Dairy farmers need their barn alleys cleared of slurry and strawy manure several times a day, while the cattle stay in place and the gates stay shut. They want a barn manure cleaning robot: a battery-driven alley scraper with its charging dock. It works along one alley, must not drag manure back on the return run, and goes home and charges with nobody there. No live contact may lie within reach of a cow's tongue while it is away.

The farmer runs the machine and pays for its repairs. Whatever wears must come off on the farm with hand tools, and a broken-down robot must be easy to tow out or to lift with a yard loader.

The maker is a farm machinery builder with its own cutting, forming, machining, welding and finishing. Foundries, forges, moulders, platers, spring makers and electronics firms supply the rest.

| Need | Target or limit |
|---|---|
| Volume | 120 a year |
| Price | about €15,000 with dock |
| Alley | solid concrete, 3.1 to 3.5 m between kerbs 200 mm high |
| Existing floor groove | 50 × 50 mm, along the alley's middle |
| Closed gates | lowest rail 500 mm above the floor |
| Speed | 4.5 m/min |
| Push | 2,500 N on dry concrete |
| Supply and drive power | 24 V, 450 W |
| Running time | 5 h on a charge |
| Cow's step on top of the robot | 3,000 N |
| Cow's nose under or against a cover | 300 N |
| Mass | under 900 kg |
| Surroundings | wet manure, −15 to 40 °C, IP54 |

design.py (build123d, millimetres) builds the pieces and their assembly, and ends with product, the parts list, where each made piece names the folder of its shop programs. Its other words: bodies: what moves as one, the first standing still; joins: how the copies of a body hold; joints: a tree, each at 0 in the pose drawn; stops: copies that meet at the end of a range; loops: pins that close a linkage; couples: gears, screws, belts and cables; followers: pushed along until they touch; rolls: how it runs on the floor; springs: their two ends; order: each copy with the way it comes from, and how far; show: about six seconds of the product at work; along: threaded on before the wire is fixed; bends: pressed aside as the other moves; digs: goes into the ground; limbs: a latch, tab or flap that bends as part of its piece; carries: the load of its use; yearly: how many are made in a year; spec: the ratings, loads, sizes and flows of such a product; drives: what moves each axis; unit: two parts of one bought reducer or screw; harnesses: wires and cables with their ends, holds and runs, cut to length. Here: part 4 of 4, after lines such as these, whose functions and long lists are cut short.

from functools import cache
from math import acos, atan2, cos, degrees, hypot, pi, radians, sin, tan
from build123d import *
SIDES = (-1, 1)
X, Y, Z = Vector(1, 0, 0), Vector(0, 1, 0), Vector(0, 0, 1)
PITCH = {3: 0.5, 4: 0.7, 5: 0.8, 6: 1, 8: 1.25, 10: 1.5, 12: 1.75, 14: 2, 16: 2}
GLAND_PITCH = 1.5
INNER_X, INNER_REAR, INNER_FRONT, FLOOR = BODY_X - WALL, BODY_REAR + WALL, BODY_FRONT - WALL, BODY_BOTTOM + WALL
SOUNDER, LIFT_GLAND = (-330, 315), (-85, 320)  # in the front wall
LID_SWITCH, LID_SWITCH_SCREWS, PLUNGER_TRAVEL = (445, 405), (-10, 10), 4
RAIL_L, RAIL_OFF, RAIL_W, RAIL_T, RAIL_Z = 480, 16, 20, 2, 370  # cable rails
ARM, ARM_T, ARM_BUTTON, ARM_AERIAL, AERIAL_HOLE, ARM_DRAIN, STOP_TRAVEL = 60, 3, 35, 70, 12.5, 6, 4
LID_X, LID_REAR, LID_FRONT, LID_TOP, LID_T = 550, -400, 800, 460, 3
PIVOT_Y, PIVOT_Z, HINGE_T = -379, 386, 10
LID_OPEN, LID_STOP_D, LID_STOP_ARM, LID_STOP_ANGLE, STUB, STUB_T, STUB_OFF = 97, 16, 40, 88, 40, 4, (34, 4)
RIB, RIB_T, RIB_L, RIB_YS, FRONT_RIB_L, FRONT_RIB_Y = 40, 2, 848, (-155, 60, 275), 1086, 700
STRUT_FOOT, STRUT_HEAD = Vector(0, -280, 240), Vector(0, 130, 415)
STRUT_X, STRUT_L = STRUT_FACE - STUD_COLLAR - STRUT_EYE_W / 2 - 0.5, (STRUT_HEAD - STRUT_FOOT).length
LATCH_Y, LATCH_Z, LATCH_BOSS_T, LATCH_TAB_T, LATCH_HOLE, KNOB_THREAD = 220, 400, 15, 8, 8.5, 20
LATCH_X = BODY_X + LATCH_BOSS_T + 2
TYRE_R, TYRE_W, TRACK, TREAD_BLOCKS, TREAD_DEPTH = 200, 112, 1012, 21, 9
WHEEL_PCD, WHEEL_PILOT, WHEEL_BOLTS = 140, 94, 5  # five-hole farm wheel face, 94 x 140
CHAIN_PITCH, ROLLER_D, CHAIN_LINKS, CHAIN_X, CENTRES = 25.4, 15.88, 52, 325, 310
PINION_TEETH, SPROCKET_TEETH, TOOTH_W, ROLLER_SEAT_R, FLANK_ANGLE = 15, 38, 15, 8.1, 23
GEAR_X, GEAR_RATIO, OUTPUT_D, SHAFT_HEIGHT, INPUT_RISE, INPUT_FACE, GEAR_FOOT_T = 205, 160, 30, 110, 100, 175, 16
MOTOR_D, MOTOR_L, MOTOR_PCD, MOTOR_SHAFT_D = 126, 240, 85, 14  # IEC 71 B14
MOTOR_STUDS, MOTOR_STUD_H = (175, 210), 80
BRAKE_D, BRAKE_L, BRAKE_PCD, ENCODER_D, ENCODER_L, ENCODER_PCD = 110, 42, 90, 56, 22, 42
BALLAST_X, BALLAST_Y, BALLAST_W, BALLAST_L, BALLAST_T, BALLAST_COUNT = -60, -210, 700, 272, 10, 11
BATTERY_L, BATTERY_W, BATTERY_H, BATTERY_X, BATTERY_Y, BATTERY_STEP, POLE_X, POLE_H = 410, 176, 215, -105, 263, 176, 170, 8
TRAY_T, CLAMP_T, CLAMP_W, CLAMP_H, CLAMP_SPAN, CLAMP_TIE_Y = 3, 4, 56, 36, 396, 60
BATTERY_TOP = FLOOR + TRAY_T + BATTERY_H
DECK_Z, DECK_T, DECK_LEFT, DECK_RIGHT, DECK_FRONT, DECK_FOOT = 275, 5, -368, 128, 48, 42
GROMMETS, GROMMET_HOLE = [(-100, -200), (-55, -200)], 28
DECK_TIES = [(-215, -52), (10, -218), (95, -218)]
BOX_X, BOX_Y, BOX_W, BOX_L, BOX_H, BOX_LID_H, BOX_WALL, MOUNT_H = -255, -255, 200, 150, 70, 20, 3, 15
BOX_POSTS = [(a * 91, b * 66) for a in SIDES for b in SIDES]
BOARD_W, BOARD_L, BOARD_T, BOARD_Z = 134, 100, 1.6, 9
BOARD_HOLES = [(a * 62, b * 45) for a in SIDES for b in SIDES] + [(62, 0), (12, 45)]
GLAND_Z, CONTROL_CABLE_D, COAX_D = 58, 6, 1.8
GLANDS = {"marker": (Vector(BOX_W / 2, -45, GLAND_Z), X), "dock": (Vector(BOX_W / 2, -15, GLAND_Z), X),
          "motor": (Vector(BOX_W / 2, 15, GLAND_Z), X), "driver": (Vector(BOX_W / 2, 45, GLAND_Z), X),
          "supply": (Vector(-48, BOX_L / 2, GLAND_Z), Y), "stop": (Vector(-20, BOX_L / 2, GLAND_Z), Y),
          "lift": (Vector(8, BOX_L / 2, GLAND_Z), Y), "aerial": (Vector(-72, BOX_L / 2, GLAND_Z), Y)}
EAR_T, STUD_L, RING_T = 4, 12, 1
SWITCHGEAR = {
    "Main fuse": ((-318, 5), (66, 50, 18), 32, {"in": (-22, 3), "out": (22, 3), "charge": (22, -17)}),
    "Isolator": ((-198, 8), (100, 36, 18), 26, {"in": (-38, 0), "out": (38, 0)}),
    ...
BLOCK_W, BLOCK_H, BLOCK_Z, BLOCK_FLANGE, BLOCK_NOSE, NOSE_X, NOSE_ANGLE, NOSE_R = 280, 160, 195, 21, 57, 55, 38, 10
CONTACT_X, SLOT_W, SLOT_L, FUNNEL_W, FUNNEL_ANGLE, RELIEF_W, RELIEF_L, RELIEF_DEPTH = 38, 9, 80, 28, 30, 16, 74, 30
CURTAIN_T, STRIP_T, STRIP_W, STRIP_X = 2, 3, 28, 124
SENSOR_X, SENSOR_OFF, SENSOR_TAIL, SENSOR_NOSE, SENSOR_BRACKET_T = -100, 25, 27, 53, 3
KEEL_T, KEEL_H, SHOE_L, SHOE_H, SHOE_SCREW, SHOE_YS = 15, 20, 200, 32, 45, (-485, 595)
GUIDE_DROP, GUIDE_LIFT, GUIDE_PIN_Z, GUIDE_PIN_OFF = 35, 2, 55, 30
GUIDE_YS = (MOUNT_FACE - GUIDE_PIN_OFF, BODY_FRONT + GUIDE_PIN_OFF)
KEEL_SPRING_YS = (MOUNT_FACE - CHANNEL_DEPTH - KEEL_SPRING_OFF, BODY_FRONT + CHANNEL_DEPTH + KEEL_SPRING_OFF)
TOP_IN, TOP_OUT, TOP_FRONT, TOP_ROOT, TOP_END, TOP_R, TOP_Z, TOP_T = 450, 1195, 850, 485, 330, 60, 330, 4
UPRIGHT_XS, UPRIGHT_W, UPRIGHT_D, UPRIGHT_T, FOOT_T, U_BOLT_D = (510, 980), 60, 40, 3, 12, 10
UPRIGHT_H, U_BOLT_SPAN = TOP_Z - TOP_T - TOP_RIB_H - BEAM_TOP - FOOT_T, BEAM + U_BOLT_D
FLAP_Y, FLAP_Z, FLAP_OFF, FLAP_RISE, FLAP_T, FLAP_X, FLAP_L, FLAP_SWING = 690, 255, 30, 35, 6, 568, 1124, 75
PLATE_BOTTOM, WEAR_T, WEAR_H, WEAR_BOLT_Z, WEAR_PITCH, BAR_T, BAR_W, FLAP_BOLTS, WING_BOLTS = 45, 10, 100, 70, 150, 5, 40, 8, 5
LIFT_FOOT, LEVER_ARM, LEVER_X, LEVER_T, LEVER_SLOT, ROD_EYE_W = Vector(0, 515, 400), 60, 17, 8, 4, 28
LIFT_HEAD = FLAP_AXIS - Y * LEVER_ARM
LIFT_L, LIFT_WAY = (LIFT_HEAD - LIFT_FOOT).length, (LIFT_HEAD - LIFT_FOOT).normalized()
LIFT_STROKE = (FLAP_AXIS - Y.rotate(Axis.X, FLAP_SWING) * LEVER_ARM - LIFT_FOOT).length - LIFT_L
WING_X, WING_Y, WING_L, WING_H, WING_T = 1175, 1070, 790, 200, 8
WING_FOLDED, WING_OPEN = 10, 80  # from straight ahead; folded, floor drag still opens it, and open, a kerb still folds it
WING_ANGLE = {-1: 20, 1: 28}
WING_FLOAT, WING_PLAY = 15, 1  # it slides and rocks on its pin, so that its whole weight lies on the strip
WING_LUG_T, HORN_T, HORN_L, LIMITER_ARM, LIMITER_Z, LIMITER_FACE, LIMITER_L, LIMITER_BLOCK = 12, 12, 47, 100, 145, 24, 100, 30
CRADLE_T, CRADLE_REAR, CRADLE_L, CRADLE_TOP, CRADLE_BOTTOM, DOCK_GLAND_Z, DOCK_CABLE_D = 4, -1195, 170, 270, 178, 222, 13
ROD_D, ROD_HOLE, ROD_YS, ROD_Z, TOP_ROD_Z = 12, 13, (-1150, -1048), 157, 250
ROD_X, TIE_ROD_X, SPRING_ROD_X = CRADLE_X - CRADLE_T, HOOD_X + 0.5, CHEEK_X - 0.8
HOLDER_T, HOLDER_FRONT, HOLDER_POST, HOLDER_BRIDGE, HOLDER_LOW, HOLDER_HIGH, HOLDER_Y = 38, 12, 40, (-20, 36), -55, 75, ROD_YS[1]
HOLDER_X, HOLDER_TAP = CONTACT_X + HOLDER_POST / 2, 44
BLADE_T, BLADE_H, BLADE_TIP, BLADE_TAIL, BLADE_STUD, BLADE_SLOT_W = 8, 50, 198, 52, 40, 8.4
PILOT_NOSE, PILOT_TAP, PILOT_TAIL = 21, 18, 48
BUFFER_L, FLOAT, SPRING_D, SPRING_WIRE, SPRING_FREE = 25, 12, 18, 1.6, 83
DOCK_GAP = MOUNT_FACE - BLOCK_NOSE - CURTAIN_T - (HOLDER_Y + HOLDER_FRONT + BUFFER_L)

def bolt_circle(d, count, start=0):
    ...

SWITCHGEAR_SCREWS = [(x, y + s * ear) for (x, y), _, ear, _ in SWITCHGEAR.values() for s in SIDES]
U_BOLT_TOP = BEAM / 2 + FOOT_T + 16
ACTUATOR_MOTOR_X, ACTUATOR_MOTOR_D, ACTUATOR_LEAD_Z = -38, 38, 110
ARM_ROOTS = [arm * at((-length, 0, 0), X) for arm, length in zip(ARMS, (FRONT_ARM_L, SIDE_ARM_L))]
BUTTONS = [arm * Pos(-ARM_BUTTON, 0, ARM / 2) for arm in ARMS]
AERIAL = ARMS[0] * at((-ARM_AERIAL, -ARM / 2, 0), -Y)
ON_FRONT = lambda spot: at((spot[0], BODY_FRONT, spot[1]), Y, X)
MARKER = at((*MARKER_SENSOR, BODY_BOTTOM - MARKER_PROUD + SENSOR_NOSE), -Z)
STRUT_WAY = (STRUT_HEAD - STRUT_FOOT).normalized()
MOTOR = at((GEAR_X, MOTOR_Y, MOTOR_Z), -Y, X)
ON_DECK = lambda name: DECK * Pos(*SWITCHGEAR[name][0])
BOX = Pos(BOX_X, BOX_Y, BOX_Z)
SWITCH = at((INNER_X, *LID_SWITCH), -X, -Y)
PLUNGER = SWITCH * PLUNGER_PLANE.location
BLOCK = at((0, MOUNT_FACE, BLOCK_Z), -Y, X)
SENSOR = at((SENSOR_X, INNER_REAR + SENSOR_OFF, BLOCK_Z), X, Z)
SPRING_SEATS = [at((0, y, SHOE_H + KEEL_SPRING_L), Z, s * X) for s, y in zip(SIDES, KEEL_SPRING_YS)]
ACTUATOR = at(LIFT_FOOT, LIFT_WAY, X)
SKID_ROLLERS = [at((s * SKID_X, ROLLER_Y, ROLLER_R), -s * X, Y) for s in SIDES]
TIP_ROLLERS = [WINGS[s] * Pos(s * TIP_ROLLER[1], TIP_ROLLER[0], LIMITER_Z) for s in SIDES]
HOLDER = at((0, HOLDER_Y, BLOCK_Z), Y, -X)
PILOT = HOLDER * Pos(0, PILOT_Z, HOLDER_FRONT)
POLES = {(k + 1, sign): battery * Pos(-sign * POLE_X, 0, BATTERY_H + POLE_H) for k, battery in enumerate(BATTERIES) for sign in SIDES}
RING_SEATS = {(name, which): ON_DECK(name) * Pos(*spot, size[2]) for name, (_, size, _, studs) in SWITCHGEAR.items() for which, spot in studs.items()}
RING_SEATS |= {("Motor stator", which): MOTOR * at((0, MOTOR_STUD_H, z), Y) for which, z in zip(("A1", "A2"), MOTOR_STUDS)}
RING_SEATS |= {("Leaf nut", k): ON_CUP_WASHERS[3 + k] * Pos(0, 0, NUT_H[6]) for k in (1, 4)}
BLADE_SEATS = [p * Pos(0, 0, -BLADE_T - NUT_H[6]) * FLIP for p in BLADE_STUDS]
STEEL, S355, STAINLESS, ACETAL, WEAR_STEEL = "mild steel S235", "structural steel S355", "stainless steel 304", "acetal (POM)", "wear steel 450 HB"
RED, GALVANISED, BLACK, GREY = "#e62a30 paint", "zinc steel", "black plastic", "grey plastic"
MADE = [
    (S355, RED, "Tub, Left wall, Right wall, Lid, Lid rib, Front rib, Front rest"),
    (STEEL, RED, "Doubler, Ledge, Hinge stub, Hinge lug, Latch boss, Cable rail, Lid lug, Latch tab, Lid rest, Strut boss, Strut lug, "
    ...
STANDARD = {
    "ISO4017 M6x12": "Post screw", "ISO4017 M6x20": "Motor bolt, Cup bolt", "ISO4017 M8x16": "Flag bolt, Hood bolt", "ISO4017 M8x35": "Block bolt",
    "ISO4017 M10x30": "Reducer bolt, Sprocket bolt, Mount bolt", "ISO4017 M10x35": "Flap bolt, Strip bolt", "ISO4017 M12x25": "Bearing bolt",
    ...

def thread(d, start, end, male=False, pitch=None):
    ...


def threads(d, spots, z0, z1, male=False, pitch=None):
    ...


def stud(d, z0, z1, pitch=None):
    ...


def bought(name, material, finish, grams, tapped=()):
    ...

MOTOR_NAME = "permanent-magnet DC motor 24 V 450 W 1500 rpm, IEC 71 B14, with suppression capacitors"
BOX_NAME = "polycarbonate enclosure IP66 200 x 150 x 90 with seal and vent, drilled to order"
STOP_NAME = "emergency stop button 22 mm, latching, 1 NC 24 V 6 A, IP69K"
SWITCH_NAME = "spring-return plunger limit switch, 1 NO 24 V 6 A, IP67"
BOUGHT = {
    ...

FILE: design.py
    "Motor stator": bought(MOTOR_NAME, STEEL, "black paint", 7500, threads(6, bolt_circle(MOTOR_PCD, 4, 45), 0, 13)
                           + threads(5, bolt_circle(BRAKE_PCD, 3, 90), MOTOR_L, MOTOR_L - 12)
                           + [thread(6, (0, MOTOR_STUD_H, z), (0, MOTOR_STUD_H + STUD_L, z), True) for z in MOTOR_STUDS]),
    "Motor rotor": bought(MOTOR_NAME, STEEL, "steel", 4000),
    "Brake": bought("spring-applied brake 5 N m, 24 V 20 W, with hand release", STEEL, GALVANISED, 1700,
                    threads(4, bolt_circle(ENCODER_PCD, 2, 90), BRAKE_L, BRAKE_L - 11)),
    "Encoder": bought("two-channel Hall encoder 10-30 V, open collector", "PA6", BLACK, 60),
    "Ballast stud": bought("weld stud ISO 13918 M12x135", STEEL, "steel", 105, stud(12, 5, 135)),
    "Battery stud": bought("weld stud ISO 13918 M12x245", STEEL, "steel", 190, stud(12, 5, 245)),
    "Pad stud": bought("weld stud ISO 13918 M12x40", STAINLESS, "stainless steel", 32, stud(12, 5, 40)),
    "Tension stud": bought("weld stud ISO 13918 M12x65", STEEL, "steel", 52, stud(12, 5, 65)),
    "Dock stud": bought("weld stud ISO 13918 M12x35", STAINLESS, "stainless steel", 28, stud(12, 5, 35)),
    "Battery": bought("sealed lead gel battery 12 V 130 Ah, M8 studs", "ABS", GREY, 38000,
                      threads(8, [(s * POLE_X, 0) for s in SIDES], BATTERY_H + POLE_H, BATTERY_H + POLE_H + STUD_L, True)),
    "Grommet": bought("grommet 28 x 22 for 5 mm sheet", "rubber EPDM", "black rubber", 4),
    "Wall grommet": bought("grommet 28 x 22 for 6 mm sheet", "rubber EPDM", "black rubber", 4),
    "Main fuse": bought("two-way MIDI fuse holder 58 V with studs: 40 A and 30 A", "PA6", BLACK, 110),
    "Isolator": bought("battery isolator switch 48 V 100 A", "PA6", "red plastic", 190),
    "Fuse block": bought("feed-through fuse block 58 V with a blade fuse 5 A", "PA6", BLACK, 90),
    "Contactor": bought("sealed DC contactor 80 A, coil 24 V 8 W", "PA6", BLACK, 380),
    "Motor driver": bought("potted reversing DC motor driver 24 V 50 A, with current output", "aluminium 6061-T6", "aluminium", 700),
    "Charge diode": bought("potted ideal-diode module 60 V 50 A, 0.04 V drop", "PA6", BLACK, 130),
    "Minus bar": bought("bus bar 100 A, four M6 studs", "PA6", BLACK, 110),
    "Rubber mount": bought("rubber mount 16 x 15, M5 male and female", "rubber NR", "black rubber", 9,
                           stud(5, 0, -8) + threads(5, [(0, 0)], MOUNT_H, MOUNT_H - 7)),
    "Control box": bought(BOX_NAME, "PC", "light grey plastic", 300,
                          threads(3, BOARD_HOLES, BOARD_Z, BOARD_Z - 7) + threads(4, BOX_POSTS, BOX_H, BOX_H - 13)),
    "Box cover": bought("clear cover of the " + BOX_NAME, "PC", "clear", 150),
    **{name: bought("cable gland M12x1.5, 3 to 6.5 mm", "PA6", GREY, 4, stud(12, 0, -8, GLAND_PITCH)) for name in ("Box gland", "Lift gland")},
    "Aerial gland": bought("cable gland M12x1.5 with reducing seal, 1 to 3 mm", "PA6", GREY, 4, stud(12, 0, -8, GLAND_PITCH)),
    **{name: bought("gland lock nut M12x1.5", "PA6", GREY, 1, threads(12, [(0, 0)], 0, 4, pitch=GLAND_PITCH)) for name in ("Gland nut", "Aerial nut")},
    "Dock gland": bought("cable gland M20x1.5, 7 to 13 mm", "PA6", "light grey plastic", 10, stud(20, 0, -8, GLAND_PITCH)),
    "Aerial": bought("stub antenna 2.4 GHz, IP67, M12 stud, with its coax lead", "PA6", BLACK, 40, stud(12, 0, -12, GLAND_PITCH)),
    "Emergency stop switch": bought(STOP_NAME, "PA6", "yellow plastic", 60, stud(22, 0, -16, 1)),
    "Emergency stop button": bought(STOP_NAME, "PA6", "red plastic", 15),
    **{name: bought("panel nut M22x1", "PA6", BLACK, 2, threads(22, [(0, 0)], 0, 4, pitch=1)) for name in ("Stop nut", "Sounder nut")},
    "Sounder": bought("panel sounder 22 mm, 24 V 30 mA, 90 dB, IP69K", "PC", BLACK, 35, stud(22, 0, -16, 1)),
    "Marker sensor": bought("magnetic proximity sensor M18x1, 70 mm, 10-30 V PNP, IP69K", STAINLESS, "stainless steel", 70,
                            stud(18, -SENSOR_TAIL, SENSOR_NOSE, 1)),
    "Pilot switch": bought("reed switch M8, 1 NO 30 V 0.5 A, IP68, with leads", STAINLESS, "stainless steel", 15, stud(8, 3 - PILOT_TAP, PILOT_NOSE)),
    "Lid switch": bought(SWITCH_NAME, "PA6", BLACK, 70),
    "Lid switch plunger": bought(SWITCH_NAME, "PA6", GREY, 5),
    "Dock sensor": bought("inductive proximity sensor M18x1, 8 mm on all metals, 10-30 V PNP", STAINLESS, "stainless steel", 70,
                          stud(18, -SENSOR_TAIL, SENSOR_NOSE, 1)),
    "Sensor nut": bought("sensor nut M18x1", STAINLESS, "stainless steel", 7, threads(18, [(0, 0)], 0, 4, pitch=1)),
    "Cup sleeve": bought("spacer sleeve 9 x 6.4 x 6", "brass C360", "nickel", 2),
    **{name: bought("heavy washer DIN 7349, 13 x 30 x 6", STAINLESS, "stainless steel", 27) for name in ("Pad washer", "Dock washer", "Roller washer")},
    "Spring pin": bought("spring pin ISO 8752 6x40", "stainless spring steel 301", "stainless steel", 5),
    "U bolt": bought("square U-bolt M10 for 80 tube", STEEL, GALVANISED, 160,
                     threads(10, [(0, s * U_BOLT_SPAN / 2) for s in SIDES], U_BOLT_TOP, U_BOLT_TOP - 35, True)),
    "Buffer": bought("rubber buffer 30 x 25, M8 stud", "rubber NR", "black rubber", 35, stud(8, 0, -20)),
}
for name, (_, size, _, studs) in SWITCHGEAR.items():
    BOUGHT[name]["threads"] = threads(6, studs.values(), size[2], size[2] + STUD_L, True)
PIECES = {name: {"folder": name.lower().replace(" ", "_"), "material": material, "finish": finish}
          for material, finish, names in MADE for name in names.split(", ")}
PIECES |= {name: {"bought": size} for size, names in STANDARD.items() for name in names.split(", ")} | BOUGHT
PIECES["Contact leaf"]["flexible"] = True
PIECES["Bracket screw"]["finish"] = "stainless steel"


# ---------------------------------------------------------------- bodies and joins

def copies(name, count=1, skip=0):
    return [f"{name}-{skip + k + 1}" for k in range(count)]


def side(s, name, count=1):
    """The copies on one side, of a piece that has count on each."""
    return copies(name, count, count * (s > 0))


def one(s, name, pair=0):
    """The copy on one side, from the first pair or a later one."""
    return copies(name, 1, 2 * pair + (s > 0))[0]


def joined(first, others, how):
    return [[first, other, how] for other in others]


def paired(firsts, seconds, how):
    return [[a, b, how] for a, b in zip(firsts, seconds)]


HAND = {-1: "Left", 1: "Right"}
FLAP_NAME, WING_NAME, KNOB_NAME, TUBE_NAME, ROD_NAME, SKID_NAME, TIP_NAME = (
    {s: f"{HAND[s].lower()} {what}" for s in SIDES} for what in ("flap", "wing", "knob", "gas spring", "gas spring rod", "skid roller", "tip roller"))
GLAND_COPY = dict(zip(GLANDS, [*copies("Box gland", len(GLANDS) - 1), "Aerial gland-1"]))
BUTTON_NAME = {-1: "front stop button", 1: "stop button"}

BODIES = {
    "body": ["Tub-1"],
    "axle": ["Axle-1", "Sprocket-1", "Sprocket hub-1", "Sprocket key-1", "Set screw-1", *copies("Sprocket bolt", 6),
             *copies("Wheel bolt with thread lock", 2 * WHEEL_BOLTS),
             *(c for name in ("Bearing insert", "Collar screw", "Hub key", "Hub", "Hub flange", "Seal sleeve", "Wheel rim", "Tyre", "Hub cap",
                             "Axle bolt") for c in copies(name, 2))],
    "output": ["Reducer output-1", "Drive sprocket-1", "Output key-1", "Set screw-2"],
    "rotor": ["Motor rotor-1", "Reducer input-1"],
    "guide": ["Keel-1", *copies("Guide shoe", 4), *copies("Shoe screw", 4)],
    "lid": ["Lid-1", "Front rib-1", "Lid handle-1", *copies("Lid rib", 3), *copies("Strut stud", 2, 2), *copies("Clip", 2, 2),
            *(c for name in ("Lid lug", "Strut lug", "Latch tab", "Lid pin", "Lid collar", "Lid screw") for c in copies(name, 2))],
    **{TUBE_NAME[s]: side(s, "Gas spring tube") for s in SIDES},
    **{ROD_NAME[s]: side(s, "Gas spring rod") for s in SIDES},
    "actuator": ["Actuator case-1"],
    "flap lift": ["Actuator rod-1", "Lift pin-1", *copies("Clip", 2, 5)],
    **{SKID_NAME[s]: [one(s, "Roller")] for s in SIDES},
    **{TIP_NAME[s]: [one(s, "Roller", 1)] for s in SIDES},
    "plunger": ["Lid switch plunger-1"],
    **{BUTTON_NAME[s]: side(s, "Emergency stop button") for s in SIDES},
    **{KNOB_NAME[s]: side(s, "Star knob") for s in SIDES},
    **{FLAP_NAME[s]: [c for name, count in (("Flap", 1), ("Flap lug", 4), ("Flap bush", 4), ("Flap strip", 1), ("Flap bar", 1), ("Flap lever", 1),
                                            ("Flap bolt", FLAP_BOLTS), ("Flap nut", FLAP_BOLTS)) for c in side(s, name, count)] for s in SIDES},
    **{WING_NAME[s]: [c for name, count in (("Wing", 1), ("Knuckle", 1), ("Stop horn", 1), ("Wing rib", 2), ("Limiter pad", 1), ("Wing bush", 2),
                                            ("Wing strip", 1), ("Wing bar", 1), ("Strip bolt", WING_BOLTS), ("Strip nut", WING_BOLTS))
                      for c in side(s, name, count)] + [one(s, name, 1) for name in ("Roller tube", "Roller bolt", "Roller nut")] for s in SIDES},
    "dock": ["Floor plate-1", "Left cheek-1", "Right cheek-1", "Shelf-1", "Hood-1", "Cradle-1", "Dock gland-1", "Spring rod-1",
             *(c for name in ("Dock stud", "Dock washer", "Dock nut", "Hood washer", "Hood bolt") for c in copies(name, 4)),
             *(c for name in ("Tie rod", "Centring spring") for c in copies(name, 2))],
    "dock contacts": ["Contact holder-1", "Buffer-1", "Pilot switch-1", "Pilot nut-1",
                      *(c for name in ("Dock contact", "Holder screw", "Terminal screw", "Terminal nut", "Lug nut", "Post washer", "Post screw")
                        for c in copies(name, 2))],
}

# Welds are MAG fillets, continuous round the body; the stainless pin flags are TIG welded from the top, the studs by drawn arc.
# Screws in tapped steel take thread lock. Mount plate, seal carriers and screws through the walls are bedded on sealant,
# which is no join and is left undrawn
JOINS = [
    *joined("Tub-1", ["Left wall-1", "Right wall-1", "Ledge-1", "Cable rail-1", "Cable rail-3", "Guide channel-2", "Tension stud-1",
                      "Battery tray-1", "Front arm-1", *copies("Actuator lug", 2),
                      *copies("Bed rail", 2), *copies("Ballast stud", 4), *copies("Battery stud", 2), *copies("Pad stud", 8)], "weld"),
    ["Motor plate-1", "Tension lug-1", "weld"],
    *joined("Ledge-1", copies("Hinge lug", 2), "weld"),
    *paired(copies("Hinge lug", 2), copies("Hinge stub", 2), "weld"),
    ["Left wall-1", "Cable rail-2", "weld"], ["Right wall-1", "Side arm-1", "weld"], ["Mount plate-1", "Guide channel-1", "weld"],
    *paired(copies("Guide channel", 2), copies("Spring seat", 2), "weld"),
    *joined("Lid-1", ["Front rib-1", "Lid handle-1", *copies("Lid rib", 3), *copies("Lid lug", 2), *copies("Strut lug", 2), *copies("Latch tab", 2)], "weld"),
    *joined("Beam-1", ["Left post-1", "Right post-1", *copies("Beam pad", 2), *copies("Flap stop", 2), *copies("Flap bracket", 4)], "weld"),
    *paired(copies("Beam plug", 2) + copies("Arm plug", 2), ["Beam-1", "Beam-1", "Front arm-1", "Side arm-1"], "press"),
    ["Pilot magnet-1", "Contact block-1", "press"],
    *paired(copies("Clip", 7), [*copies("Strut stud", 4), "Clevis pin-1", "Lift pin-1", "Lift pin-1"], "snap"),
    *joined("Shelf-1", ["Left cheek-1", "Right cheek-1"], "weld"),
    *joined("Floor plate-1", copies("Dock stud", 4), "weld"),
    *paired(copies("Hub", 2), copies("Hub flange", 2), "weld"),
    *paired(copies("Upright", 4) * 2, copies("Upright foot", 4) + copies("Top rib", 4), "weld"),
    *paired(copies("Lid bush", 2), copies("Hinge lug", 2), "press"),
    *paired(copies("Shaft seal", 2), copies("Seal carrier", 2), "press"),
    *paired(copies("Seal sleeve", 2), copies("Hub", 2), "press"),
    *paired(copies("Flap bush", 8), copies("Flap lug", 8), "press"),
    *paired(copies("Spring pin", 4), copies("Flap pin", 4), "press"),
    *paired(copies("Pin flag", 4), copies("Guide pin", 2) + copies("Wing pin", 2), "weld"),
    ["Gasket-1", "Tub-1", "glue"],  # it is pushed on, and grips the edges of all four walls
]
for s in SIDES:
    JOINS += [
        *joined(f"{HAND[s]} wall-1", [one(s, "Doubler"), one(s, "Latch boss"), one(s, "Hinge stub"), one(s, "Strut boss"),
                                      one(s, "Front rest"), *side(s, "Lid rest", 3), *side(s, "Lifting eye", 2)], "weld"),
        *joined(f"{HAND[s]} post-1", [one(s, "Post brace"), one(s, "Limiter block"), *side(s, "Wing lug", 2)], "weld"),
        *joined(one(s, "Limiter block"), [one(s, "Post brace"), *side(s, "Wing lug", 2)], "weld"),
        *joined(one(s, "Top plate"), [one(s, "Top rim"), *side(s, "Top rib", 2)], "weld"),
        *joined(one(s, "Flap"), [one(s, "Flap lever"), *side(s, "Flap lug", 4)], "weld"),
        *joined(one(s, "Knuckle"), [one(s, "Wing"), one(s, "Stop horn")], "weld"),
        *([copy, one(s, name), "weld"] for copy in side(s, "Wing rib", 2) for name in ("Wing", "Knuckle", "Limiter pad")),
        *joined(one(s, "Knuckle"), side(s, "Wing bush", 2), "press"),
    ]


# ---------------------------------------------------------------- joints

def joint(name, kind, origin, axis, on="body", moves=None, **more):
    return {"name": name, "type": kind, "on": on, "moves": moves or name, "at": list(origin), "axis": list(axis), **more}


def stop(name, value, *between):
    return {"joint": name, "at": value, "between": between}


KNOB_TURNS = 10 * 360
RUN = 2 * pi * TYRE_R  # one turn of the wheels
# Each dock blade folds the two lips of its slit into the funnel.
AT_CURTAIN = BLADE_TIP - HOLDER_FRONT - BUFFER_L - DOCK_GAP
LIPS = [{"name": f"{HAND[s].lower()} slit {HAND[k].lower()} lip", "of": "Curtain-1", "axis": list(-k * Z), "range": [0, 90 - FUNNEL_ANGLE],
         "at": list((BLOCK * Pos(s * CONTACT_X + k * FUNNEL_W / 2, 0, BLOCK_NOSE)).position),
         "box": [[s * CONTACT_X + (k + edge) * FUNNEL_W / 4, edge * SLOT_L / 2, BLOCK_NOSE + edge * 2 * CURTAIN_T] for edge in SIDES]}
        for s in SIDES for k in SIDES]
LIPS_FOLDED = {lip["name"]: lip["range"][1] for lip in LIPS}
JOINTS = [
    joint("axle", "hinge", (0, 0, TYRE_R), -X),
    joint("output", "hinge", (GEAR_X, CENTRES, TYRE_R), -X),
    joint("rotor", "hinge", MOTOR.position, Y),
    joint("guide", "slide", (0, GUIDE_YS[0], GUIDE_PIN_Z), Z, range=[-GUIDE_DROP, GUIDE_LIFT], holds_by="load"),
    *(joint(FLAP_NAME[s], "hinge", (s * FLAP_X, FLAP_Y, FLAP_Z), X, range=[0, FLAP_SWING]) for s in SIDES),
    joint("actuator", "hinge", LIFT_FOOT, X),
    joint("flap lift", "slide", LIFT_HEAD, LIFT_WAY, on="actuator", range=[0, LIFT_STROKE]),
    *(joint(WING_NAME[s], "turn-slide", (s * WING_X, WING_Y, LIMITER_Z), -s * Z, holds_by="load",
            range={"turn": [WING_FOLDED - WING_ANGLE[s], WING_OPEN - WING_ANGLE[s]], "slide": [-WING_FLOAT, WING_FLOAT]}) for s in SIDES),
    *(joint(SKID_NAME[s], "hinge", p.position, -X) for s, p in zip(SIDES, SKID_ROLLERS)),
    *(joint(TIP_NAME[s], "hinge", p.position, Z, on=WING_NAME[s]) for s, p in zip(SIDES, TIP_ROLLERS)),
    *(joint(KNOB_NAME[s], "screw", (s * LATCH_X, LATCH_Y, LATCH_Z), s * X, pitch=PITCH[8], range=[0, KNOB_TURNS], comes_out=True) for s in SIDES),
    joint("lid", "hinge", (0, PIVOT_Y, PIVOT_Z), X, range=[0, LID_OPEN], holds_by="hand", after={KNOB_NAME[s]: KNOB_TURNS for s in SIDES}),
    *(joint(TUBE_NAME[s], "hinge", STRUT_HEAD + X * s * STRUT_X, X, on="lid") for s in SIDES),
    *(joint(ROD_NAME[s], "slide", STRUT_FOOT + X * s * STRUT_X, -STRUT_WAY, on=TUBE_NAME[s]) for s in SIDES),
    joint("plunger", "slide", PLUNGER.position, Z, range=[0, PLUNGER_TRAVEL]),
    *(joint(BUTTON_NAME[s], "slide", p.position, -Z, range=[0, STOP_TRAVEL], holds_by=[one(s, "Emergency stop switch"), one(s, "Emergency stop button")])
      for s, p in zip(SIDES, BUTTONS)),
    joint("docking", "slide", HOLDER.position, -Y, moves="dock", range=[-DOCK_GAP, RUN], comes_out=True, after=LIPS_FOLDED),
    joint("contact float", "slide", HOLDER.position, X, on="dock", moves="dock contacts", range=[-FLOAT, FLOAT]),
]
STOPS = [
    stop("guide", -GUIDE_DROP, "Keel-1", "Guide pin-1"), stop("guide", GUIDE_LIFT, "Keel-1", "Guide pin-1"),
    stop("lid", 0, "Lid rib-3", "Lid rest-3"), stop("lid", LID_OPEN, "Lid lug-1", "Lid stop-1"),
    stop("docking", -DOCK_GAP, "Buffer-1", "Curtain-1"),
    *(stop("contact float", s * FLOAT, "Contact holder-1", "Cradle-1") for s in SIDES),
    *(stop(FLAP_NAME[s], angle, one(s, "Flap"), side(s, "Flap bracket", 2)[0]) for s in SIDES for angle in (0, FLAP_SWING)),
    *(stop(WING_NAME[s] + ".turn", WING_FOLDED - WING_ANGLE[s], one(s, "Stop horn"), f"{HAND[s]} post-1") for s in SIDES),
    *(stop(WING_NAME[s] + ".turn", WING_OPEN - WING_ANGLE[s], one(s, "Limiter pad"), one(s, "Limiter screw")) for s in SIDES),
    *(stop(WING_NAME[s] + ".slide", -s * up * WING_FLOAT, bush, lug)
      for s in SIDES for up, bush, lug in zip(SIDES, side(s, "Wing bush", 2), side(s, "Wing lug", 2))),
]
LOOPS = [{"between": ["flap lift", FLAP_NAME[s]], "at": list(LIFT_HEAD + X * s * (LEVER_X + LEVER_T / 2)), "axis": list(X)} for s in SIDES]
LOOPS += [{"between": [ROD_NAME[s], "body"], "at": list(STRUT_FOOT + X * s * STRUT_X), "axis": list(X)} for s in SIDES]


def travel(distance, wings):
    """Joint values with the robot that far along the alley."""
    return {"axle": degrees(distance / TYRE_R), "docking": distance, **{WING_NAME[s] + ".turn": wings - WING_ANGLE[s] for s in SIDES}}


SHOW = [
    {"move": {"guide": -GUIDE_DROP}, "seconds": 0.4},
    {"move": travel(800, WING_OPEN), "seconds": 1.6, "steady": True},
    {"move": travel(RUN, WING_OPEN), "seconds": 0.9, "steady": True},
    {"move": {"flap lift": LIFT_STROKE}, "seconds": 0.8},
    {"move": travel(RUN - 800, WING_FOLDED), "seconds": 1.4, "steady": True},
    {"move": travel(AT_CURTAIN, WING_FOLDED), "seconds": 1.5, "steady": True},
    {"move": travel(AT_CURTAIN - 9, WING_FOLDED) | LIPS_FOLDED, "seconds": 0.1, "steady": True},
    {"move": travel(-DOCK_GAP, WING_FOLDED), "seconds": 0.5, "steady": True},
    {"move": {"flap lift": 0}, "seconds": 0.7},
]


# ---------------------------------------------------------------- order of assembly

def put(names, way=None, distance=80, **more):
    step = {"put": [names] if isinstance(names, str) else names, **more}
    return step if way is None else step | {"from": list(way), "travel": distance}


def group(name, steps, way=None, distance=80, **more):
    return [{"group": name, "steps": steps}, put("@" + name, way, distance, **more)]


def flagged(pin, number, way):
    return [*group(pin + " with flag", [put(pin), put(f"Pin flag-{number}", way)], way, 180), put(f"Flag bolt-{number}", way)]


def weld_body():
    steps = [put("Tub-1"), put(["Battery tray-1", *copies("Bed rail", 2)], Z, 450),
             put(["Cable rail-1", "Guide channel-2", "Front arm-1", *copies("Actuator lug", 2)], Y), put("Spring seat-2", Y), put("Ledge-1", -Y)]
    for s in SIDES:
        wall = [put(f"{HAND[s]} wall-1"), put([one(s, "Doubler"), one(s, "Strut boss"), *side(s, "Lid rest", 3)] + ["Cable rail-2"] * (s < 0), -s * X),
                put([one(s, "Latch boss"), one(s, "Front rest"), *side(s, "Lifting eye", 2)] + ["Side arm-1"] * (s > 0), s * X)]
        steps += [*group(f"{HAND[s]} side", wall, s * X, 120), *(put(one(s, name), s * X) for name in ("Hinge stub", "Hinge lug"))]
    return steps + [put(copies("Ballast stud", 4) + copies("Battery stud", 2) + ["Tension stud-1"], Z, 450), put(copies("Pad stud", 8), Y),
                    put("Cable rail-3", -Y)]


def fit_mounts():
    keel = [put("Keel-1"), *(put([f"{name}-{k}" for k in ks], way) for name in ("Guide shoe", "Shoe screw") for ks, way in (((1, 3), -X), ((2, 4), X))),
            put(copies("Keel spring", 2), Z)]
    beam = [put("Beam-1"), put(copies("Beam pad", 2), -Y), put(copies("Flap stop", 2) + copies("Flap bracket", 4), Y)]
    for s in SIDES:
        beam += [put(names, s * X) for names in (f"{HAND[s]} post-1", one(s, "Limiter block"), side(s, "Wing lug", 2), one(s, "Post brace"))]
    return [*group("guide mount", [put("Mount plate-1"), put("Guide channel-1", -Y), put("Spring seat-1", -Y)], -Y, 80),
            put(copies("Mount bolt", 2), -Y), put(copies("Mount nut", 2), Y), put(copies("Seat screw", 2), -Z),
            *group("keel", keel, -Z, 150), put(copies("Guide spacer", 4), Z, 90),
            *flagged("Guide pin-1", 1, X), *flagged("Guide pin-2", 2, -X),
            *group("beam", beam, Y, 200), put(copies("Pad washer", 8), Y), put(copies("Pad nut", 8), Y), put(copies("Beam plug", 2), Z)]


def fit_axle():
    steps = []
    for s in SIDES:
        steps += [put([one(s, "Bearing housing"), one(s, "Bearing insert")], -s * X), put(side(s, "Bearing bolt", 4), -s * X)]
    drawn_back = {name: [-300, 0, 0] for name in ("Axle-1", "Sprocket key-1")}
    steps += [put("Axle-1", -X, 1100), put("Sprocket key-1", Y, 30),
              *group("sprocket", [put("Sprocket hub-1"), put("Sprocket-1", X), put(copies("Sprocket bolt", 6), X)], Z, 450, aside=drawn_back),
              put("Set screw-1", Z), put(copies("Collar screw", 2), Y, 30)]
    for s in SIDES:
        out = s * X
        steps += [put(one(s, "Hub key"), path=[[0, 8, 0], list(out * 100)]),
                  *group(f"{HAND[s]} seal", [put(one(s, "Seal carrier")), put(one(s, "Shaft seal"), out)], out, 130),
                  put(side(s, "Carrier screw", 4), out),
                  *group(f"{HAND[s]} hub", [put(one(s, "Hub")), put(one(s, "Hub flange"), out), put(one(s, "Seal sleeve"), -out)], out, 130),
                  put([one(s, "Wheel rim"), one(s, "Tyre")], out, 150), put(side(s, "Wheel bolt with thread lock", WHEEL_BOLTS), out),
                  put(one(s, "Hub cap"), out), put(one(s, "Axle bolt"), out)]
    return steps


def fit_gearmotor():
    gearmotor = [put(["Reducer case-1", "Reducer output-1", "Reducer input-1"]), put(["Motor stator-1", "Motor rotor-1"], -Y),
                 *(put(copies("Motor bolt", 2, skip), path=[[0, 24, 0], [0, 0, way]]) for skip, way in ((0, 80), (2, -200))),
                 put("Brake-1", -Y), put(copies("Brake screw", 3), -Y), put("Encoder-1", -Y),
                 put(copies("Encoder screw", 2), -Y), put("Output key-1", Y), put("Drive sprocket-1", X), put("Set screw-2", Z)]
    return [*group("motor plate", [put("Motor plate-1"), put("Tension lug-1", Z)], path=[[0, -40, 0], [0, 0, 400]]),
            put(copies("Bed washer", 4), Z), put(copies("Bed bolt", 4), Z), put("Tension washer-1", -Y, 30), put("Tension nut-1", -Y, 30),
            *group("gearmotor", gearmotor, Z, 400), put(copies("Reducer bolt", 4), Z, 300),
            put("Chain-1", in_place="opened"), put("Chain guard-1", Z, 150), put(copies("Guard screw", 2), -X, 30)]


def fit_contacts():
    cup = [put("Contact cup-1"), put(copies("Cup sleeve", 8), Y, 100), put(copies("Contact leaf", 2), -Y, 100), put(copies("Leaf screw", 4), -Y, 120),
           put(copies("Cup washer", 4, 4), Y), put(copies("Leaf nut", 4), Y), put("Cup gasket-1", -Y)]
    sensor = [put("Dock sensor-1"), put("Sensor nut-2", X), put("Sensor bracket-1", X, 150), put("Sensor nut-1", X)]
    return [put("Contact block-1", -Y), put("Pilot magnet-1", -Y), put("Curtain-1", -Y), put(copies("Curtain strip", 2), -Y), put(copies("Block bolt", 4), -Y),
            *group("contacts", cup, Y, 80), put(copies("Cup washer", 4), Y, 120), put(copies("Cup bolt", 4), Y, 120),
            *group("dock sensor", sensor, path=[[-30, 0, 0], [0, 40, 0], [0, 0, 320]]), put(copies("Bracket screw", 3), -Y), put(copies("Bracket nut", 3), Y)]


def fit_wall_parts():
    steps = [put(["Sounder-1", "Lift gland-1", *copies("Vent", 2)], Y), put(copies("Vent screw", 8), Y), put("Sounder nut-1", -Y, 50),
             put("Aerial-1", X), put("Aerial nut-1", path=[[-15, 0, 0], [0, 100, 0]])]
    for s, out in zip(SIDES, (Y, X)):
        steps += [put(one(s, "Vent", 1), s * X), put(copies("Vent screw", 4, 8 + 4 * (s > 0)), s * X), put(one(s, "Wall grommet"), -out, 30)]
    return steps


def fit_electrics():
    stud_nuts, past_rail = copies("Stud nut", len(RING_SEATS)), [[0, 0, 70], [0, -20, 0], [0, 0, 200]]
    return [put("Marker sensor-1", Z), put("Sensor nut-3", Z, 100),
            *(put(plate, Z, 450) for plate in copies("Ballast plate", BALLAST_COUNT)), *fit_contacts(),
            *group("deck", [put("Deck-1"), put(copies("Grommet", 2), Z), put([f"{name}-1" for name in SWITCHGEAR], Z),
                            put(copies("Deck screw", len(SWITCHGEAR_SCREWS)), Z), put(copies("Rubber mount", 4), Z), put("Control box-1", Z),
                            put(copies("Box screw", 4), Z), *(put(GLAND_COPY[name], out, 20) for name, (_, out) in GLANDS.items()),
                            *(put(nut, -out, 20) for nut, (_, out) in zip(copies("Gland nut", len(GLANDS)), GLANDS.values())),
                            put("Controller board-1", Z), put(copies("Board screw", len(BOARD_HOLES)), Z)], Z, 320),
            put(copies("Ballast nut", 4), Z, 320), put(stud_nuts[-2:], path=[[0, 12, 0], [0, 0, 300]]),
            *fit_gearmotor(),
            *(put(battery, Z, 450) for battery in copies("Battery", 2)), put("Battery clamp-1", path=past_rail),
            put(copies("Clamp nut", 2), path=past_rail), *fit_wall_parts(),
            put(["Lid switch-1", "Lid switch plunger-1"], -X, 40), put(copies("Switch screw", 2), -X, 40),
            *(put([one(s, "Emergency stop switch"), one(s, "Emergency stop button")], Z) for s in SIDES),
            *(put(nut, path=[[0, 0, -42], list(out * 80)]) for nut, out in zip(copies("Stop nut", 2), (Y, X))),
            put(stud_nuts[:-2], Z, 30), put(copies("Pole nut", 4), Z, 30)]


def fit_lift():
    return [put(["Actuator case-1", "Actuator rod-1"], X.cross(LIFT_WAY), 250),
            put(["Clevis pin-1", "Lift pin-1"], -X, 60), put(copies("Clip", 3, 4), Z, 15),
            put("Box cover-1", Z), put(copies("Cover screw", 4), Z), put("Arm plug-1", Y), put("Arm plug-2", X)]


def fit_lid():
    """The gas springs go on before the stops, with the lid slung a little past open, where they are at full length; it is lifted here"""
    welded = ["Front rib-1", *copies("Lid rib", 3), *(c for name in ("Lid lug", "Strut lug", "Latch tab") for c in copies(name, 2))]
    lid = [put("Lid-1"), put(welded, -Z, 120), put("Lid handle-1", X), *(put(one(s, "Strut stud", 1), -s * X) for s in SIDES)]
    slung = {copy: [0, 0, 500] for copy in ("Lid-1", "Lid handle-1", *welded, *copies("Strut stud", 2, 2))}
    steps = [put("Gasket-1", Z), *(put(one(s, "Lid bush"), s * X) for s in SIDES),
             *(put(one(s, "Strut stud"), path=[[-s * 15, 0, 0], [0, 0, 300]]) for s in SIDES), *group("lid", lid, Z, 150)]
    steps += [put([one(s, "Gas spring tube"), one(s, "Gas spring rod")], path=[[-s * 16, 0, 0], [0, 0, 300]], aside=slung) for s in SIDES]
    steps.append(put(copies("Clip", 4), Z, 300, aside=slung))
    for s in SIDES:
        steps += [put(one(s, "Lid collar"), -Z), put(one(s, "Lid pin"), s * X), put(one(s, "Lid screw"), -Z),
                  put(one(s, "Lid stop"), path=[[s * 26, 0, 0], [0, 40, 0], [0, 0, -150]]), put(one(s, "Star knob"), s * X, 30)]
    return steps


def fit_blade(s):
    out, hand = s * X, HAND[s]
    outer_washer, inner_washer = side(s, "Roller washer", 2)
    post = [put(one(s, "Roller bolt"), -out, 100), put(inner_washer, out, 100), put([one(s, "Roller"), one(s, "Roller tube")], out, 100),
            put(outer_washer, out), put(one(s, "Roller nut"), out),
            put(one(s, "Skid"), -Z), put(side(s, "Skid screw", 3), -Z), put(side(s, "Skid nut", 3), Z, 40),
            *group(f"{hand} limiter", [put(one(s, "Limiter screw")), put(one(s, "Limiter nut"), out, 100)], -out)]
    bushes = side(s, "Flap bush", 4)
    flap = [put(one(s, "Flap")), put([one(s, "Flap lever"), *side(s, "Flap lug", 4)], -Y), put(bushes[::2], -X, 40), put(bushes[1::2], X, 40),
            put(one(s, "Flap strip"), Y), put(one(s, "Flap bar"), Y), put(side(s, "Flap bolt", FLAP_BOLTS), Y), put(side(s, "Flap nut", FLAP_BOLTS), -Y)]
    ahead, back = (way.rotate(Axis.Z, -s * WING_ANGLE[s]) for way in (Y, out))
    wing = [put(one(s, "Knuckle")), put(one(s, "Wing"), ahead), put(one(s, "Stop horn"), Z, 120), put(side(s, "Wing rib", 2), back),
            put(one(s, "Limiter pad"), back), *(put(bush, up * Z) for bush, up in zip(side(s, "Wing bush", 2), SIDES)),
            put(one(s, "Wing strip"), -back), put(one(s, "Wing bar"), -back),
            put(side(s, "Strip bolt", WING_BOLTS), -back), put(side(s, "Strip nut", WING_BOLTS), back),
            put([one(s, "Roller", 1), one(s, "Roller tube", 1)], ahead, 120), put(one(s, "Roller bolt", 1), Z, 100), put(one(s, "Roller nut", 1), -Z)]
    top = [put(one(s, "Top plate")), put(one(s, "Top rim"), -Z), *(put(side(s, name, 2), -Z) for name in ("Top rib", "Upright", "Upright foot"))]
    return [*post, *group(f"{hand} flap", flap, Y, 150), put(side(s, "Flap pin", 2), -out, 62), put(side(s, "Pin washer", 2), out, 25),
            put(side(s, "Spring pin", 2), Z),
            *group(f"{hand} wing", wing, Y, 150), *flagged(one(s, "Wing pin"), 3 + (s > 0), Z),
            *group(f"{hand} top", top, path=[[0, 0, 25], [0, 112, 0], [0, 0, 300]]), put(side(s, "U bolt", 2), -Z, 110),
            *(put(side(s, "U bolt nut", 4)[k::2], path=[[0, 0, 25], [0, way, 0]]) for k, way in enumerate((-200, 60)))]

def build_dock():
    holder = [put("Contact holder-1"), put(copies("Dock contact", 2), Y), put("Pilot switch-1", Y), put("Pilot nut-1", Y), put("Buffer-1", Y),
              put(copies("Post washer", 2), -Y), put(copies("Post screw", 2), -Y)]
    for s in SIDES:
        holder += [put([one(s, "Holder screw"), one(s, "Terminal screw")], s * X), put(one(s, "Terminal nut"), -s * X, 22)]
    cradle = [put("Cradle-1"), put("Dock gland-1", -Y), *group("holder", holder, Z, 150), put(copies("Centring spring", 2), Z), put("Spring rod-1", X, 260)]
    frame = [put("Shelf-1"), *(put(f"{HAND[s]} cheek-1", s * X) for s in SIDES)]
    dock = [put("Floor plate-1"), put(copies("Dock stud", 4), Z), *group("dock frame", frame, Z, 80), put(copies("Dock washer", 4), Z),
            put(copies("Dock nut", 4), Z), *group("cradle", cradle, Z, 200), *(put(one(s, "Lug nut"), -s * X, 15) for s in SIDES),
            put("Hood-1", Z, 200), put(copies("Tie rod", 2), X, 290),
            *(put(side(s, name, 2), s * X) for s in SIDES for name in ("Hood washer", "Hood bolt"))]
    return group("dock", dock, -Y, 500)


ORDER = weld_body() + fit_mounts() + fit_axle() + fit_electrics() + fit_blade(-1) + fit_blade(1) + fit_lift() + fit_lid() + build_dock()



# Supply rails; the body carries no current.
#   BUS     two batteries in series, 24 V (21 to 28.8), 40 A fuse, isolator
#   DRIVE   BUS through the contactor, 25 A: motor driver, and the motor by Motor lead 1 and 2
#   CHARGE  wall charger with its own fuse, 20 A, on only while the dock's pilot switch is closed: blades, leaves, ideal diode, 30 A fuse,
#           battery. It needs no controller, so it charges a flat battery, and it lands ahead of the isolator, so that this kills BUS
#   +24V    BUS through a 5 A fuse and Controller supply (J1), 3 A: sounder (J3), encoder (J4), dock sensor (J5), marker sensor (J8)
#   STOP    +24V through both stop buttons and the lid switch (Stop loop, J3), 2.7 A: contactor coil (J1), brake (J4), flap lift (J7)
#   +3V3    the board's converter, 0.5 A: processor, radio, clock, and the driver's signals (J2)
# The sounder warns for 5 s before each start. Jog and reset are on the radio handset; releasing a stop button starts nothing.
# The marker sensor counts magnets set in the floor every 0.5 m, with a close pair at the alley's end: if the encoder runs on 0.2 m past
# one that is due, the wheels are spinning, and the robot stops and backs off.

def end(copy, by, spot, out, **more):
    ways = {word: list(way) if isinstance(way, Vector) else way for word, way in more.items()}
    return {"on": copy, "by": by, "at": list(Vector(spot)), "out": list(out), **ways}


def ring(copy, seat, out, size=6):
    return end(copy, f"ring M{size}", seat.position, out, row=seat.z_axis.direction)


def terminal(name, which, out):
    return ring(f"{name}-1", RING_SEATS[name, which], out)


def on_case(name, by, out, off, **more):
    """An end on the side of a piece of switchgear."""
    w, length, high = SWITCHGEAR[name][1]
    return end(f"{name}-1", by, ON_DECK(name).position + Vector(out.X * w, out.Y * length, high) / 2 + off, out, **more)


def pole(number, sign, out):
    return ring(f"Battery-{number}", POLES[number, sign], out, 8)


def leaf_stud(number):
    return ring(f"Leaf nut-{number}", RING_SEATS["Leaf nut", number], Z)


def blade_stud(s):
    return ring(one(s, "Terminal nut"), BLADE_SEATS[s > 0], -Y)


def plug(ref):
    return {"board": "Controller board-1", "ref": ref, "fitted_in_place": True}


def stripped(spot, along, **more):
    return {"by": "strip", "at": list(spot), "along": list(along), **more}


def gland(name):
    spot, out = GLANDS[name]
    return {"by": GLAND_COPY[name], "at": list(BOX.position + spot + out * 7), "along": list(out)}


def ties(copy, spots, along, first=1):
    return {f"t{k}": {"tie": copy, "at": list(spot), "along": list(along)} for k, spot in enumerate(spots, first)}


def deck_ties(spots):
    return ties("Deck-1", [(x, y, ON_DECK_Z) for x, y in spots], X)


def left_ties(lane, d=CONTROL_CABLE_D):
    """On the left rail, ahead of the gas spring."""
    return ties("Cable rail-2", [(RAIL_OFF + d / 2 + 0.3 - INNER_X, y, RAIL_Z + lane) for y in (120, 240, 360)], Y)


def front_ties(lane, xs):
    return ties("Cable rail-3", [(x, INNER_FRONT - RAIL_OFF - TIED_OFF, RAIL_Z + lane) for x in xs], X, 4)


def sleeved(*way):
    return {"via": list(way), "cover": "sleeve"}


def button(s):
    place = BUTTONS[s > 0]
    return end(one(s, "Emergency stop switch"), "ferrule", (place * Pos(-10, 0, -28)).position, -place.x_axis.direction, row=Z, pitch=8)


def harness(name, ends, runs, wires=(), cables=(), holds=(), after="Switch screw-2"):
    return {"name": name, "after": after, "ends": ends, "holds": dict(holds), "runs": runs, "wires": list(wires), "cables": list(cables)}


def lead(name, net, wire, first, last, *way, **more):
    """One wire with a ring at each end."""
    size, amps = wire
    return harness(name, {"a": first, "b": last}, [["a", *way, "b"]], [[net, "a.1", "b.1", size, amps]], **more)


def cable(kind, first, last, cores, d=CONTROL_CABLE_D):
    """cores: net, colour and amps, in the order of the pins."""
    return {"kind": kind, "d": d, "from": first, "to": last,
            "cores": [[net, str(k), str(k), colour, amps] for k, (net, colour, amps, *_) in enumerate(cores, 1)]}


def tails(size, cores):
    """The cores, from where the jacket ends to their terminals."""
    return [[net, f"strip.{k}", to, f"{size} mm2 {colour}", amps] for k, (net, colour, amps, to) in enumerate(cores, 1)]


PLUS, MINUS, CHARGE_PLUS, CHARGE_MINUS = ("10 mm2 flex red", 25), ("10 mm2 flex black", 25), ("6 mm2 flex red", 20), ("6 mm2 flex black", 20)
SUPPLY_CORES = [("VIN", "brown", 3, "fuse.1"), ("STOP", "yellow", 0.35, "contactor.1"), ("GND", "white", 3, "minus.1"),
                ("MAIN_SW", "green", 0.35, "contactor.2")]
DRIVER_CORES = [("GND", "white", 0.02), ("PWM", "green", 0.01), ("DIR", "yellow", 0.01), ("CURRENT", "brown", 0.01)]
MOTOR_CORES = [("STOP", "yellow", 0.85, "brake.1"), ("+24V", "brown", 0.03, "encoder.1"), ("ENC_A", "pink", 0.01, "encoder.2"),
               ("BRAKE_SW", "green", 0.85, "brake.2"), ("ENC_B", "grey", 0.01, "encoder.3"), ("GND", "white", 0.03, "encoder.4")]
STOP_CORES = [("+24V", "brown", 2.7, "front.1"), ("STOP", "white", 2.7, "lid.2"), ("+24V", "pink", 0.03, "sounder.1"),
              ("HORN_SW", "grey", 0.03, "sounder.2")]
STOP_LINKS = [["LOOP_A", "front.2", "side.1", "0.5 mm2 yellow", 2.7], ["LOOP_B", "side.2", "lid.1", "0.5 mm2 violet", 2.7]]
LIFT_CORES = [("LIFT_A", "brown", 1.5), ("LIFT_B", "blue", 1.5)]
MARKER_CORES = [("+24V", "brown", 0.02), ("MARKER", "black", 0.01), ("GND", "blue", 0.02)]
SENSOR_CORES = [("+24V", "brown", 0.02), ("DOCK", "black", 0.01), ("GND", "blue", 0.02)]
DOCK_CORES = [("CHARGE", "brown", 20, "plus.1"), ("GND", "blue", 20, "minus.1")]
PILOT_CORES = [("PILOT_A", "black 0.75 mm2", 0.02), ("PILOT_B", "grey 0.75 mm2", 0.02)]
SENSOR_HOLE, CHARGE_HOLE = (Vector(x, y, DECK_Z) for x, y in GROMMETS)
RADIO_SOCKET = BOX.position + Vector(-35.8, -26.3, BOARD_Z + BOARD_T + 3.3)
TIED_OFF = CONTROL_CABLE_D / 2 + 0.3
ON_DECK_Z = DECK_Z + TIED_OFF

HARNESSES = [
    lead("Battery plus", "BAT", PLUS, pole(1, 1, -Y), terminal("Main fuse", "in", Y), 175),
    lead("Battery link", "MID", MINUS, pole(1, -1, Y), pole(2, 1, -Y), 170, [BATTERY_X + POLE_X, BATTERY_Y, 285]),
    lead("Battery minus", "GND", MINUS, pole(2, -1, X), terminal("Minus bar", "battery", Y),
         215, [-120, 365, 275], "t1", 122, "t2", 318, [-76, 160, 300], [-30, 70, 315], [-22, 15, 320],
         holds=ties("Battery clamp-1", [(BATTERY_X + CLAMP_W / 2 - CLAMP_T - TIED_OFF, BATTERY_Y - s * CLAMP_TIE_Y, BATTERY_TOP + CLAMP_H - 3.5)
                                    for s in SIDES], -Y)),
    lead("Fuse link", "BAT_FUSED", PLUS, terminal("Main fuse", "out", X), terminal("Isolator", "in", -X), 38),
    lead("Isolator link", "BUS", PLUS, terminal("Isolator", "out", X), terminal("Fuse block", "in", -X), 45),
    lead("Contactor feed", "BUS", PLUS, terminal("Fuse block", "out", X), terminal("Contactor", "in", -X), 89),
    lead("Driver plus", "DRIVE", PLUS, terminal("Contactor", "out", -Y), terminal("Motor driver", "B+", Y), 73),
    lead("Driver minus", "GND", MINUS, terminal("Minus bar", "driver", X), terminal("Motor driver", "B-", -X), 59),
    lead("Motor lead 1", "M1", PLUS, terminal("Motor driver", "M1", X), terminal("Motor stator", "A1", -X), 150),
    lead("Motor lead 2", "M2", MINUS, terminal("Motor driver", "M2", X), terminal("Motor stator", "A2", -X), 150),
    lead("Charge plus", "CHARGE", CHARGE_PLUS, leaf_stud(1), terminal("Charge diode", "in", -Y),
         200, [-42, -228, 240], list(CHARGE_HOLE - 4 * X), [-75, -180, 318], after="Ballast nut-4"),
    lead("Charge minus", "GND", CHARGE_MINUS, leaf_stud(4), terminal("Minus bar", "charge", -Y),
         170, [-15, -225, 242], list(CHARGE_HOLE + 4 * X), after="Ballast nut-4"),
    lead("Charge link", "CHARGE_IN", CHARGE_PLUS, terminal("Charge diode", "out", -X), terminal("Main fuse", "charge", -Y), 215, [-250, -85, 308]),
    harness("Controller supply",
            {"board": plug("J1"), "strip": stripped((-175, DECK_TIES[0][1], ON_DECK_Z + 1), X),
             "fuse": on_case("Fuse block", "spade 6.3", -Y, 22 * X), "minus": terminal("Minus bar", "control", -X),
             "contactor": on_case("Contactor", "spade 6.3", -X, Vector(0, -8, -10), row=Y, pitch=12)},
            [["board", 78, "gland", 205, [-295, -85, 310], "t1", 40, "strip"], ["strip", 91, "y", 135, "contactor"],
             ["y", 50, "fuse"], ["y", 90, [-68, -95, 295], "minus"]],
            tails(0.5, SUPPLY_CORES), [cable("4x0.5 cable", "board", "strip", SUPPLY_CORES)],
            {"gland": gland("supply"), **deck_ties(DECK_TIES[:1]), "y": {"at": [-85, DECK_TIES[0][1], ON_DECK_Z + 2], "along": list(X)}}),
    harness("Driver signals", {"board": plug("J2"), "driver": on_case("Motor driver", "lead", -X, -42 * Y)},
            [["board", 79, "gland", 200, [-50, -178, 335], "driver"]],
            cables=[cable("4x0.34 cable", "board", "driver", DRIVER_CORES)], holds={"gland": gland("driver")}),
    harness("Brake and encoder",
            {"board": plug("J4"), "strip": stripped((130, DECK_TIES[1][1], ON_DECK_Z + 1), X),
             "brake": end("Brake-1", "ferrule", (MOTOR * Pos(-42, 0, MOTOR_L + BRAKE_L)).position, -Y, row=Z, pitch=6),
             "encoder": end("Encoder-1", "ferrule", (MOTOR * Pos(0, 0, MOTOR_L + BRAKE_L + ENCODER_L)).position, -Y, row=X, pitch=5)},
            [["board", 75, "gland", 185, "t1", 86, "t2", 35, "strip"],
             {"via": ["strip", 90, "brake"], "cover": "sleeve"}, {"via": ["strip", 105, "encoder"], "cover": "sleeve"}],
            tails(0.34, MOTOR_CORES), [cable("6x0.34 cable", "board", "strip", MOTOR_CORES)], {"gland": gland("motor"), **deck_ties(DECK_TIES[1:])}),
    harness("Stop loop",
            {"board": plug("J3"), "strip": stripped((-410, 395, RAIL_Z + 7), Y), "front": button(-1), "side": button(1),
             "sounder": end("Sounder-1", "ferrule", (ON_FRONT(SOUNDER) * Pos(0, 0, -34)).position, -Y, row=X, pitch=8),
             "lid": end("Lid switch-1", "ferrule", (SWITCH * Pos(0, -28, 24)).position, -X, row=Y, pitch=8)},
            [["board", 68, "gland", 360, "t1", 121, "t2", 121, "t3", 36, "strip"],
             sleeved("strip", 500, list(ARM_ROOTS[0].position + 4 * Z), "front"), sleeved("strip", 130, [-360, 415, 345], "sounder"),
             sleeved("strip", 230, "t4", 146, "t5", 146, "t6", 146, "t7", 100, "y"), sleeved("y", 100, "lid"),
             sleeved("y", 410, [385, 400, 335], [400, 335, 325], list(ARM_ROOTS[1].position), "side")],
            tails(0.5, STOP_CORES) + STOP_LINKS, [cable("4x0.5 cable", "board", "strip", STOP_CORES)],
            {"gland": gland("stop"), **left_ties(7), **front_ties(7, range(-220, 216, 145)), "y": {"at": [310, 455, RAIL_Z + 5], "along": list(X)}}),
    harness("Flap lift",
            {"board": plug("J7"), "actuator": end("Actuator case-1", "lead", (ACTUATOR * Pos(ACTUATOR_MOTOR_X - ACTUATOR_MOTOR_D / 2, 0, ACTUATOR_LEAD_Z)).position, -X)},
            [["board", 63, "gland", 360, "t1", 121, "t2", 121, "t3", 265, [-370, 445, 355], "t4", 205, [-120, 430, 335], "wall", 125, [-100, 560, 315], "actuator"]],
            cables=[cable("2x0.75 cable", "board", "actuator", LIFT_CORES)], after="Clip-7",
            holds={"gland": gland("lift"), **left_ties(-7), **front_ties(-7, [-220]),
                   "wall": {"by": "Lift gland-1", "at": list(ON_FRONT(LIFT_GLAND).position + Y * 7), "along": list(Y)}}),
    harness("Marker sensor", {"board": plug("J8"), "sensor": end("Marker sensor-1", "lead", (MARKER * Pos(0, 0, -SENSOR_TAIL)).position, Z)},
            [["board", 79, "gland", 130, "t1", 111, "t2", 111, "t3", 111, "t4", 325, "sensor"]],
            cables=[cable("3x0.34 cable", "board", "sensor", MARKER_CORES)],
            holds={"gland": gland("marker"), **ties("Cable rail-1", [(x, INNER_REAR + RAIL_OFF + TIED_OFF, RAIL_Z) for x in range(-50, 281, 110)], X)}),
    harness("Dock sensor", {"board": plug("J5"), "sensor": end("Dock sensor-1", "lead", (SENSOR * Pos(0, 0, -SENSOR_TAIL)).position, -X)},
            [["board", 78, "gland", 380, [-98, -245, 322], list(SENSOR_HOLE), [-118, -220, 220], [-170, -300, 195], "sensor"]],
            cables=[cable("3x0.34 cable", "board", "sensor", SENSOR_CORES)], holds={"gland": gland("dock")}),
    harness("Aerial lead", {"radio": end("Controller board-1", "U.FL", RADIO_SOCKET, Z, exit=-X, fitted_in_place=True),
                            "aerial": end("Aerial-1", "lead", (AERIAL * Pos(0, 0, -12)).position, -X)},
            [["radio", 135, "gland", 335, "t1", 121, "t2", 121, "t3", 510, *(list(ARM_ROOTS[0].position + Vector(0, y, -5)) for y in (-20, 20, 290)),
              list((AERIAL * Pos(0, 0, -42)).position - 12 * Y), "aerial"]],
            cables=[{"kind": "coax", "d": COAX_D, "from": "radio", "to": "aerial", "amps": 0.05}], holds={"gland": gland("aerial"), **left_ties(0, COAX_D)}),
    # The cable goes on over the floor to the charger on the barn's wall.
    harness("Dock cable",
            {"plus": blade_stud(-1), "minus": blade_stud(1), "strip": stripped((0, CRADLE_REAR + 25, DOCK_GLAND_Z), Y, body="dock"),
             "pilot": end("Pilot switch-1", "lead", (PILOT * Pos(0, 0, -PILOT_TAIL)).position, -Y),
             "charger": {"by": "open", "body": "dock", "at": [-480, -1135, 10], "out": [0.87, -0.5, 0]}},
            [["charger", 872, [-250, -1270, 14], [-50, -1355, 16], [38, -1365, 90], [16, -1295, 200], "gland", 32, "strip"],
             ["strip", 100, "plus"], ["strip", 100, "minus"], ["strip", 102, [0, -1125, 240], "pilot"]],
            tails(6, DOCK_CORES) + [["PILOT_A", "strip.3", "pilot.1", "0.75 mm2 black", 0.02], ["PILOT_B", "strip.4", "pilot.2", "0.75 mm2 grey", 0.02]],
            [cable("4x6 grey cable", "charger", "strip", DOCK_CORES + PILOT_CORES, DOCK_CABLE_D)],
            {"gland": {"by": "Dock gland-1", "at": [0, CRADLE_REAR - 7, DOCK_GLAND_Z], "along": list(Y)}}, after="@cradle"),
]

THRUST, HOOF = 2500, 3000  # the manure at the drive's limit, and a cow's step
product = {
    "name": "Barn manure cleaning robot: battery alley scraper with charging dock",
    "yearly": 120,
    "pieces": PIECES,
    "bodies": BODIES,
    "joins": JOINS,
    "joints": JOINTS,
    "stops": STOPS,
    "loops": LOOPS,
    "followers": [{"joint": "plunger", "between": ["Lid switch plunger-1", "Lid-1"], "toward": 1}],
    "couples": [{"follows": "output", "drive": "axle", "ratio": SPROCKET_TEETH / PINION_TEETH, "between": ["Drive sprocket-1", "Sprocket-1"],
                 "belt": "Chain-1"},
                {"follows": "rotor", "drive": "output", "ratio": GEAR_RATIO, "between": ["Reducer input-1", "Reducer output-1"], "unit": True}],
    # 2.86 N m x 405 at half efficiency gives 580 N m; the controller limits the current to 22 A, which is 550 N m.
    # Without power, the brake's lever frees the motor, and the chain's joining link the axle; the robot is then towed by its front rests or its rear eyes.
    "drives": [{"joint": "axle", "by": ["Motor stator-1", "Motor rotor-1"], "rated": 400, "peak": 550, "speed": 21.6, "brake": True},
               {"joint": "flap lift", "by": ["Actuator case-1", "Actuator rod-1"], "rated": 1500, "peak": 1500, "speed": 5, "brake": True}],
    "rolls": {"along": list(Y), "wheels": [["axle", "Tyre-1"], ["axle", "Tyre-2"], *([SKID_NAME[s], one(s, "Roller")] for s in SIDES)],
              "driven_by": "axle"},
    "digs": BODIES["guide"],
    "bends": [[one(s, "Contact leaf"), one(s, "Dock contact")] for s in SIDES],
    "limbs": LIPS,
    "springs": [{"copy": one(s, "Centring spring"), "from": ["dock", [s * ROD_X, HOLDER_Y, TOP_ROD_Z]],
                 "to": ["dock contacts", [s * HOLDER_X, HOLDER_Y, TOP_ROD_Z]]} for s in SIDES]
    + [{"copy": copy, "from": ["body", list(seat.position)], "to": ["guide", [0, y, SHOE_H]]}
       for copy, seat, y in zip(copies("Keel spring", 2), SPRING_SEATS, KEEL_SPRING_YS)],
    "carries": [{"on": copies("Flap", 2), "newtons": THRUST, "way": list(-Y)}],
    "order": ORDER,
    "harnesses": HARNESSES,
    "show": SHOW,
    "spec": {"grams": 685000, "volts": 24, "watts": 450, "run_hours": 5, "ip": 54, "use": "wet", "celsius": [-15, 40], "ambient": 40,
             "loads": [{"on": "Lid-1", "newtons": HOOF, "way": list(-Z), "at": [0, sum(RIB_YS[1:]) / 2, LID_TOP]},
                       {"on": "Top plate-2", "newtons": HOOF, "way": list(-Z), "at": [UPRIGHT_XS[1], TOP_FRONT - 50, TOP_Z]},
                       {"joint": WING_NAME[1] + ".turn", "newtons": THRUST}]},
}
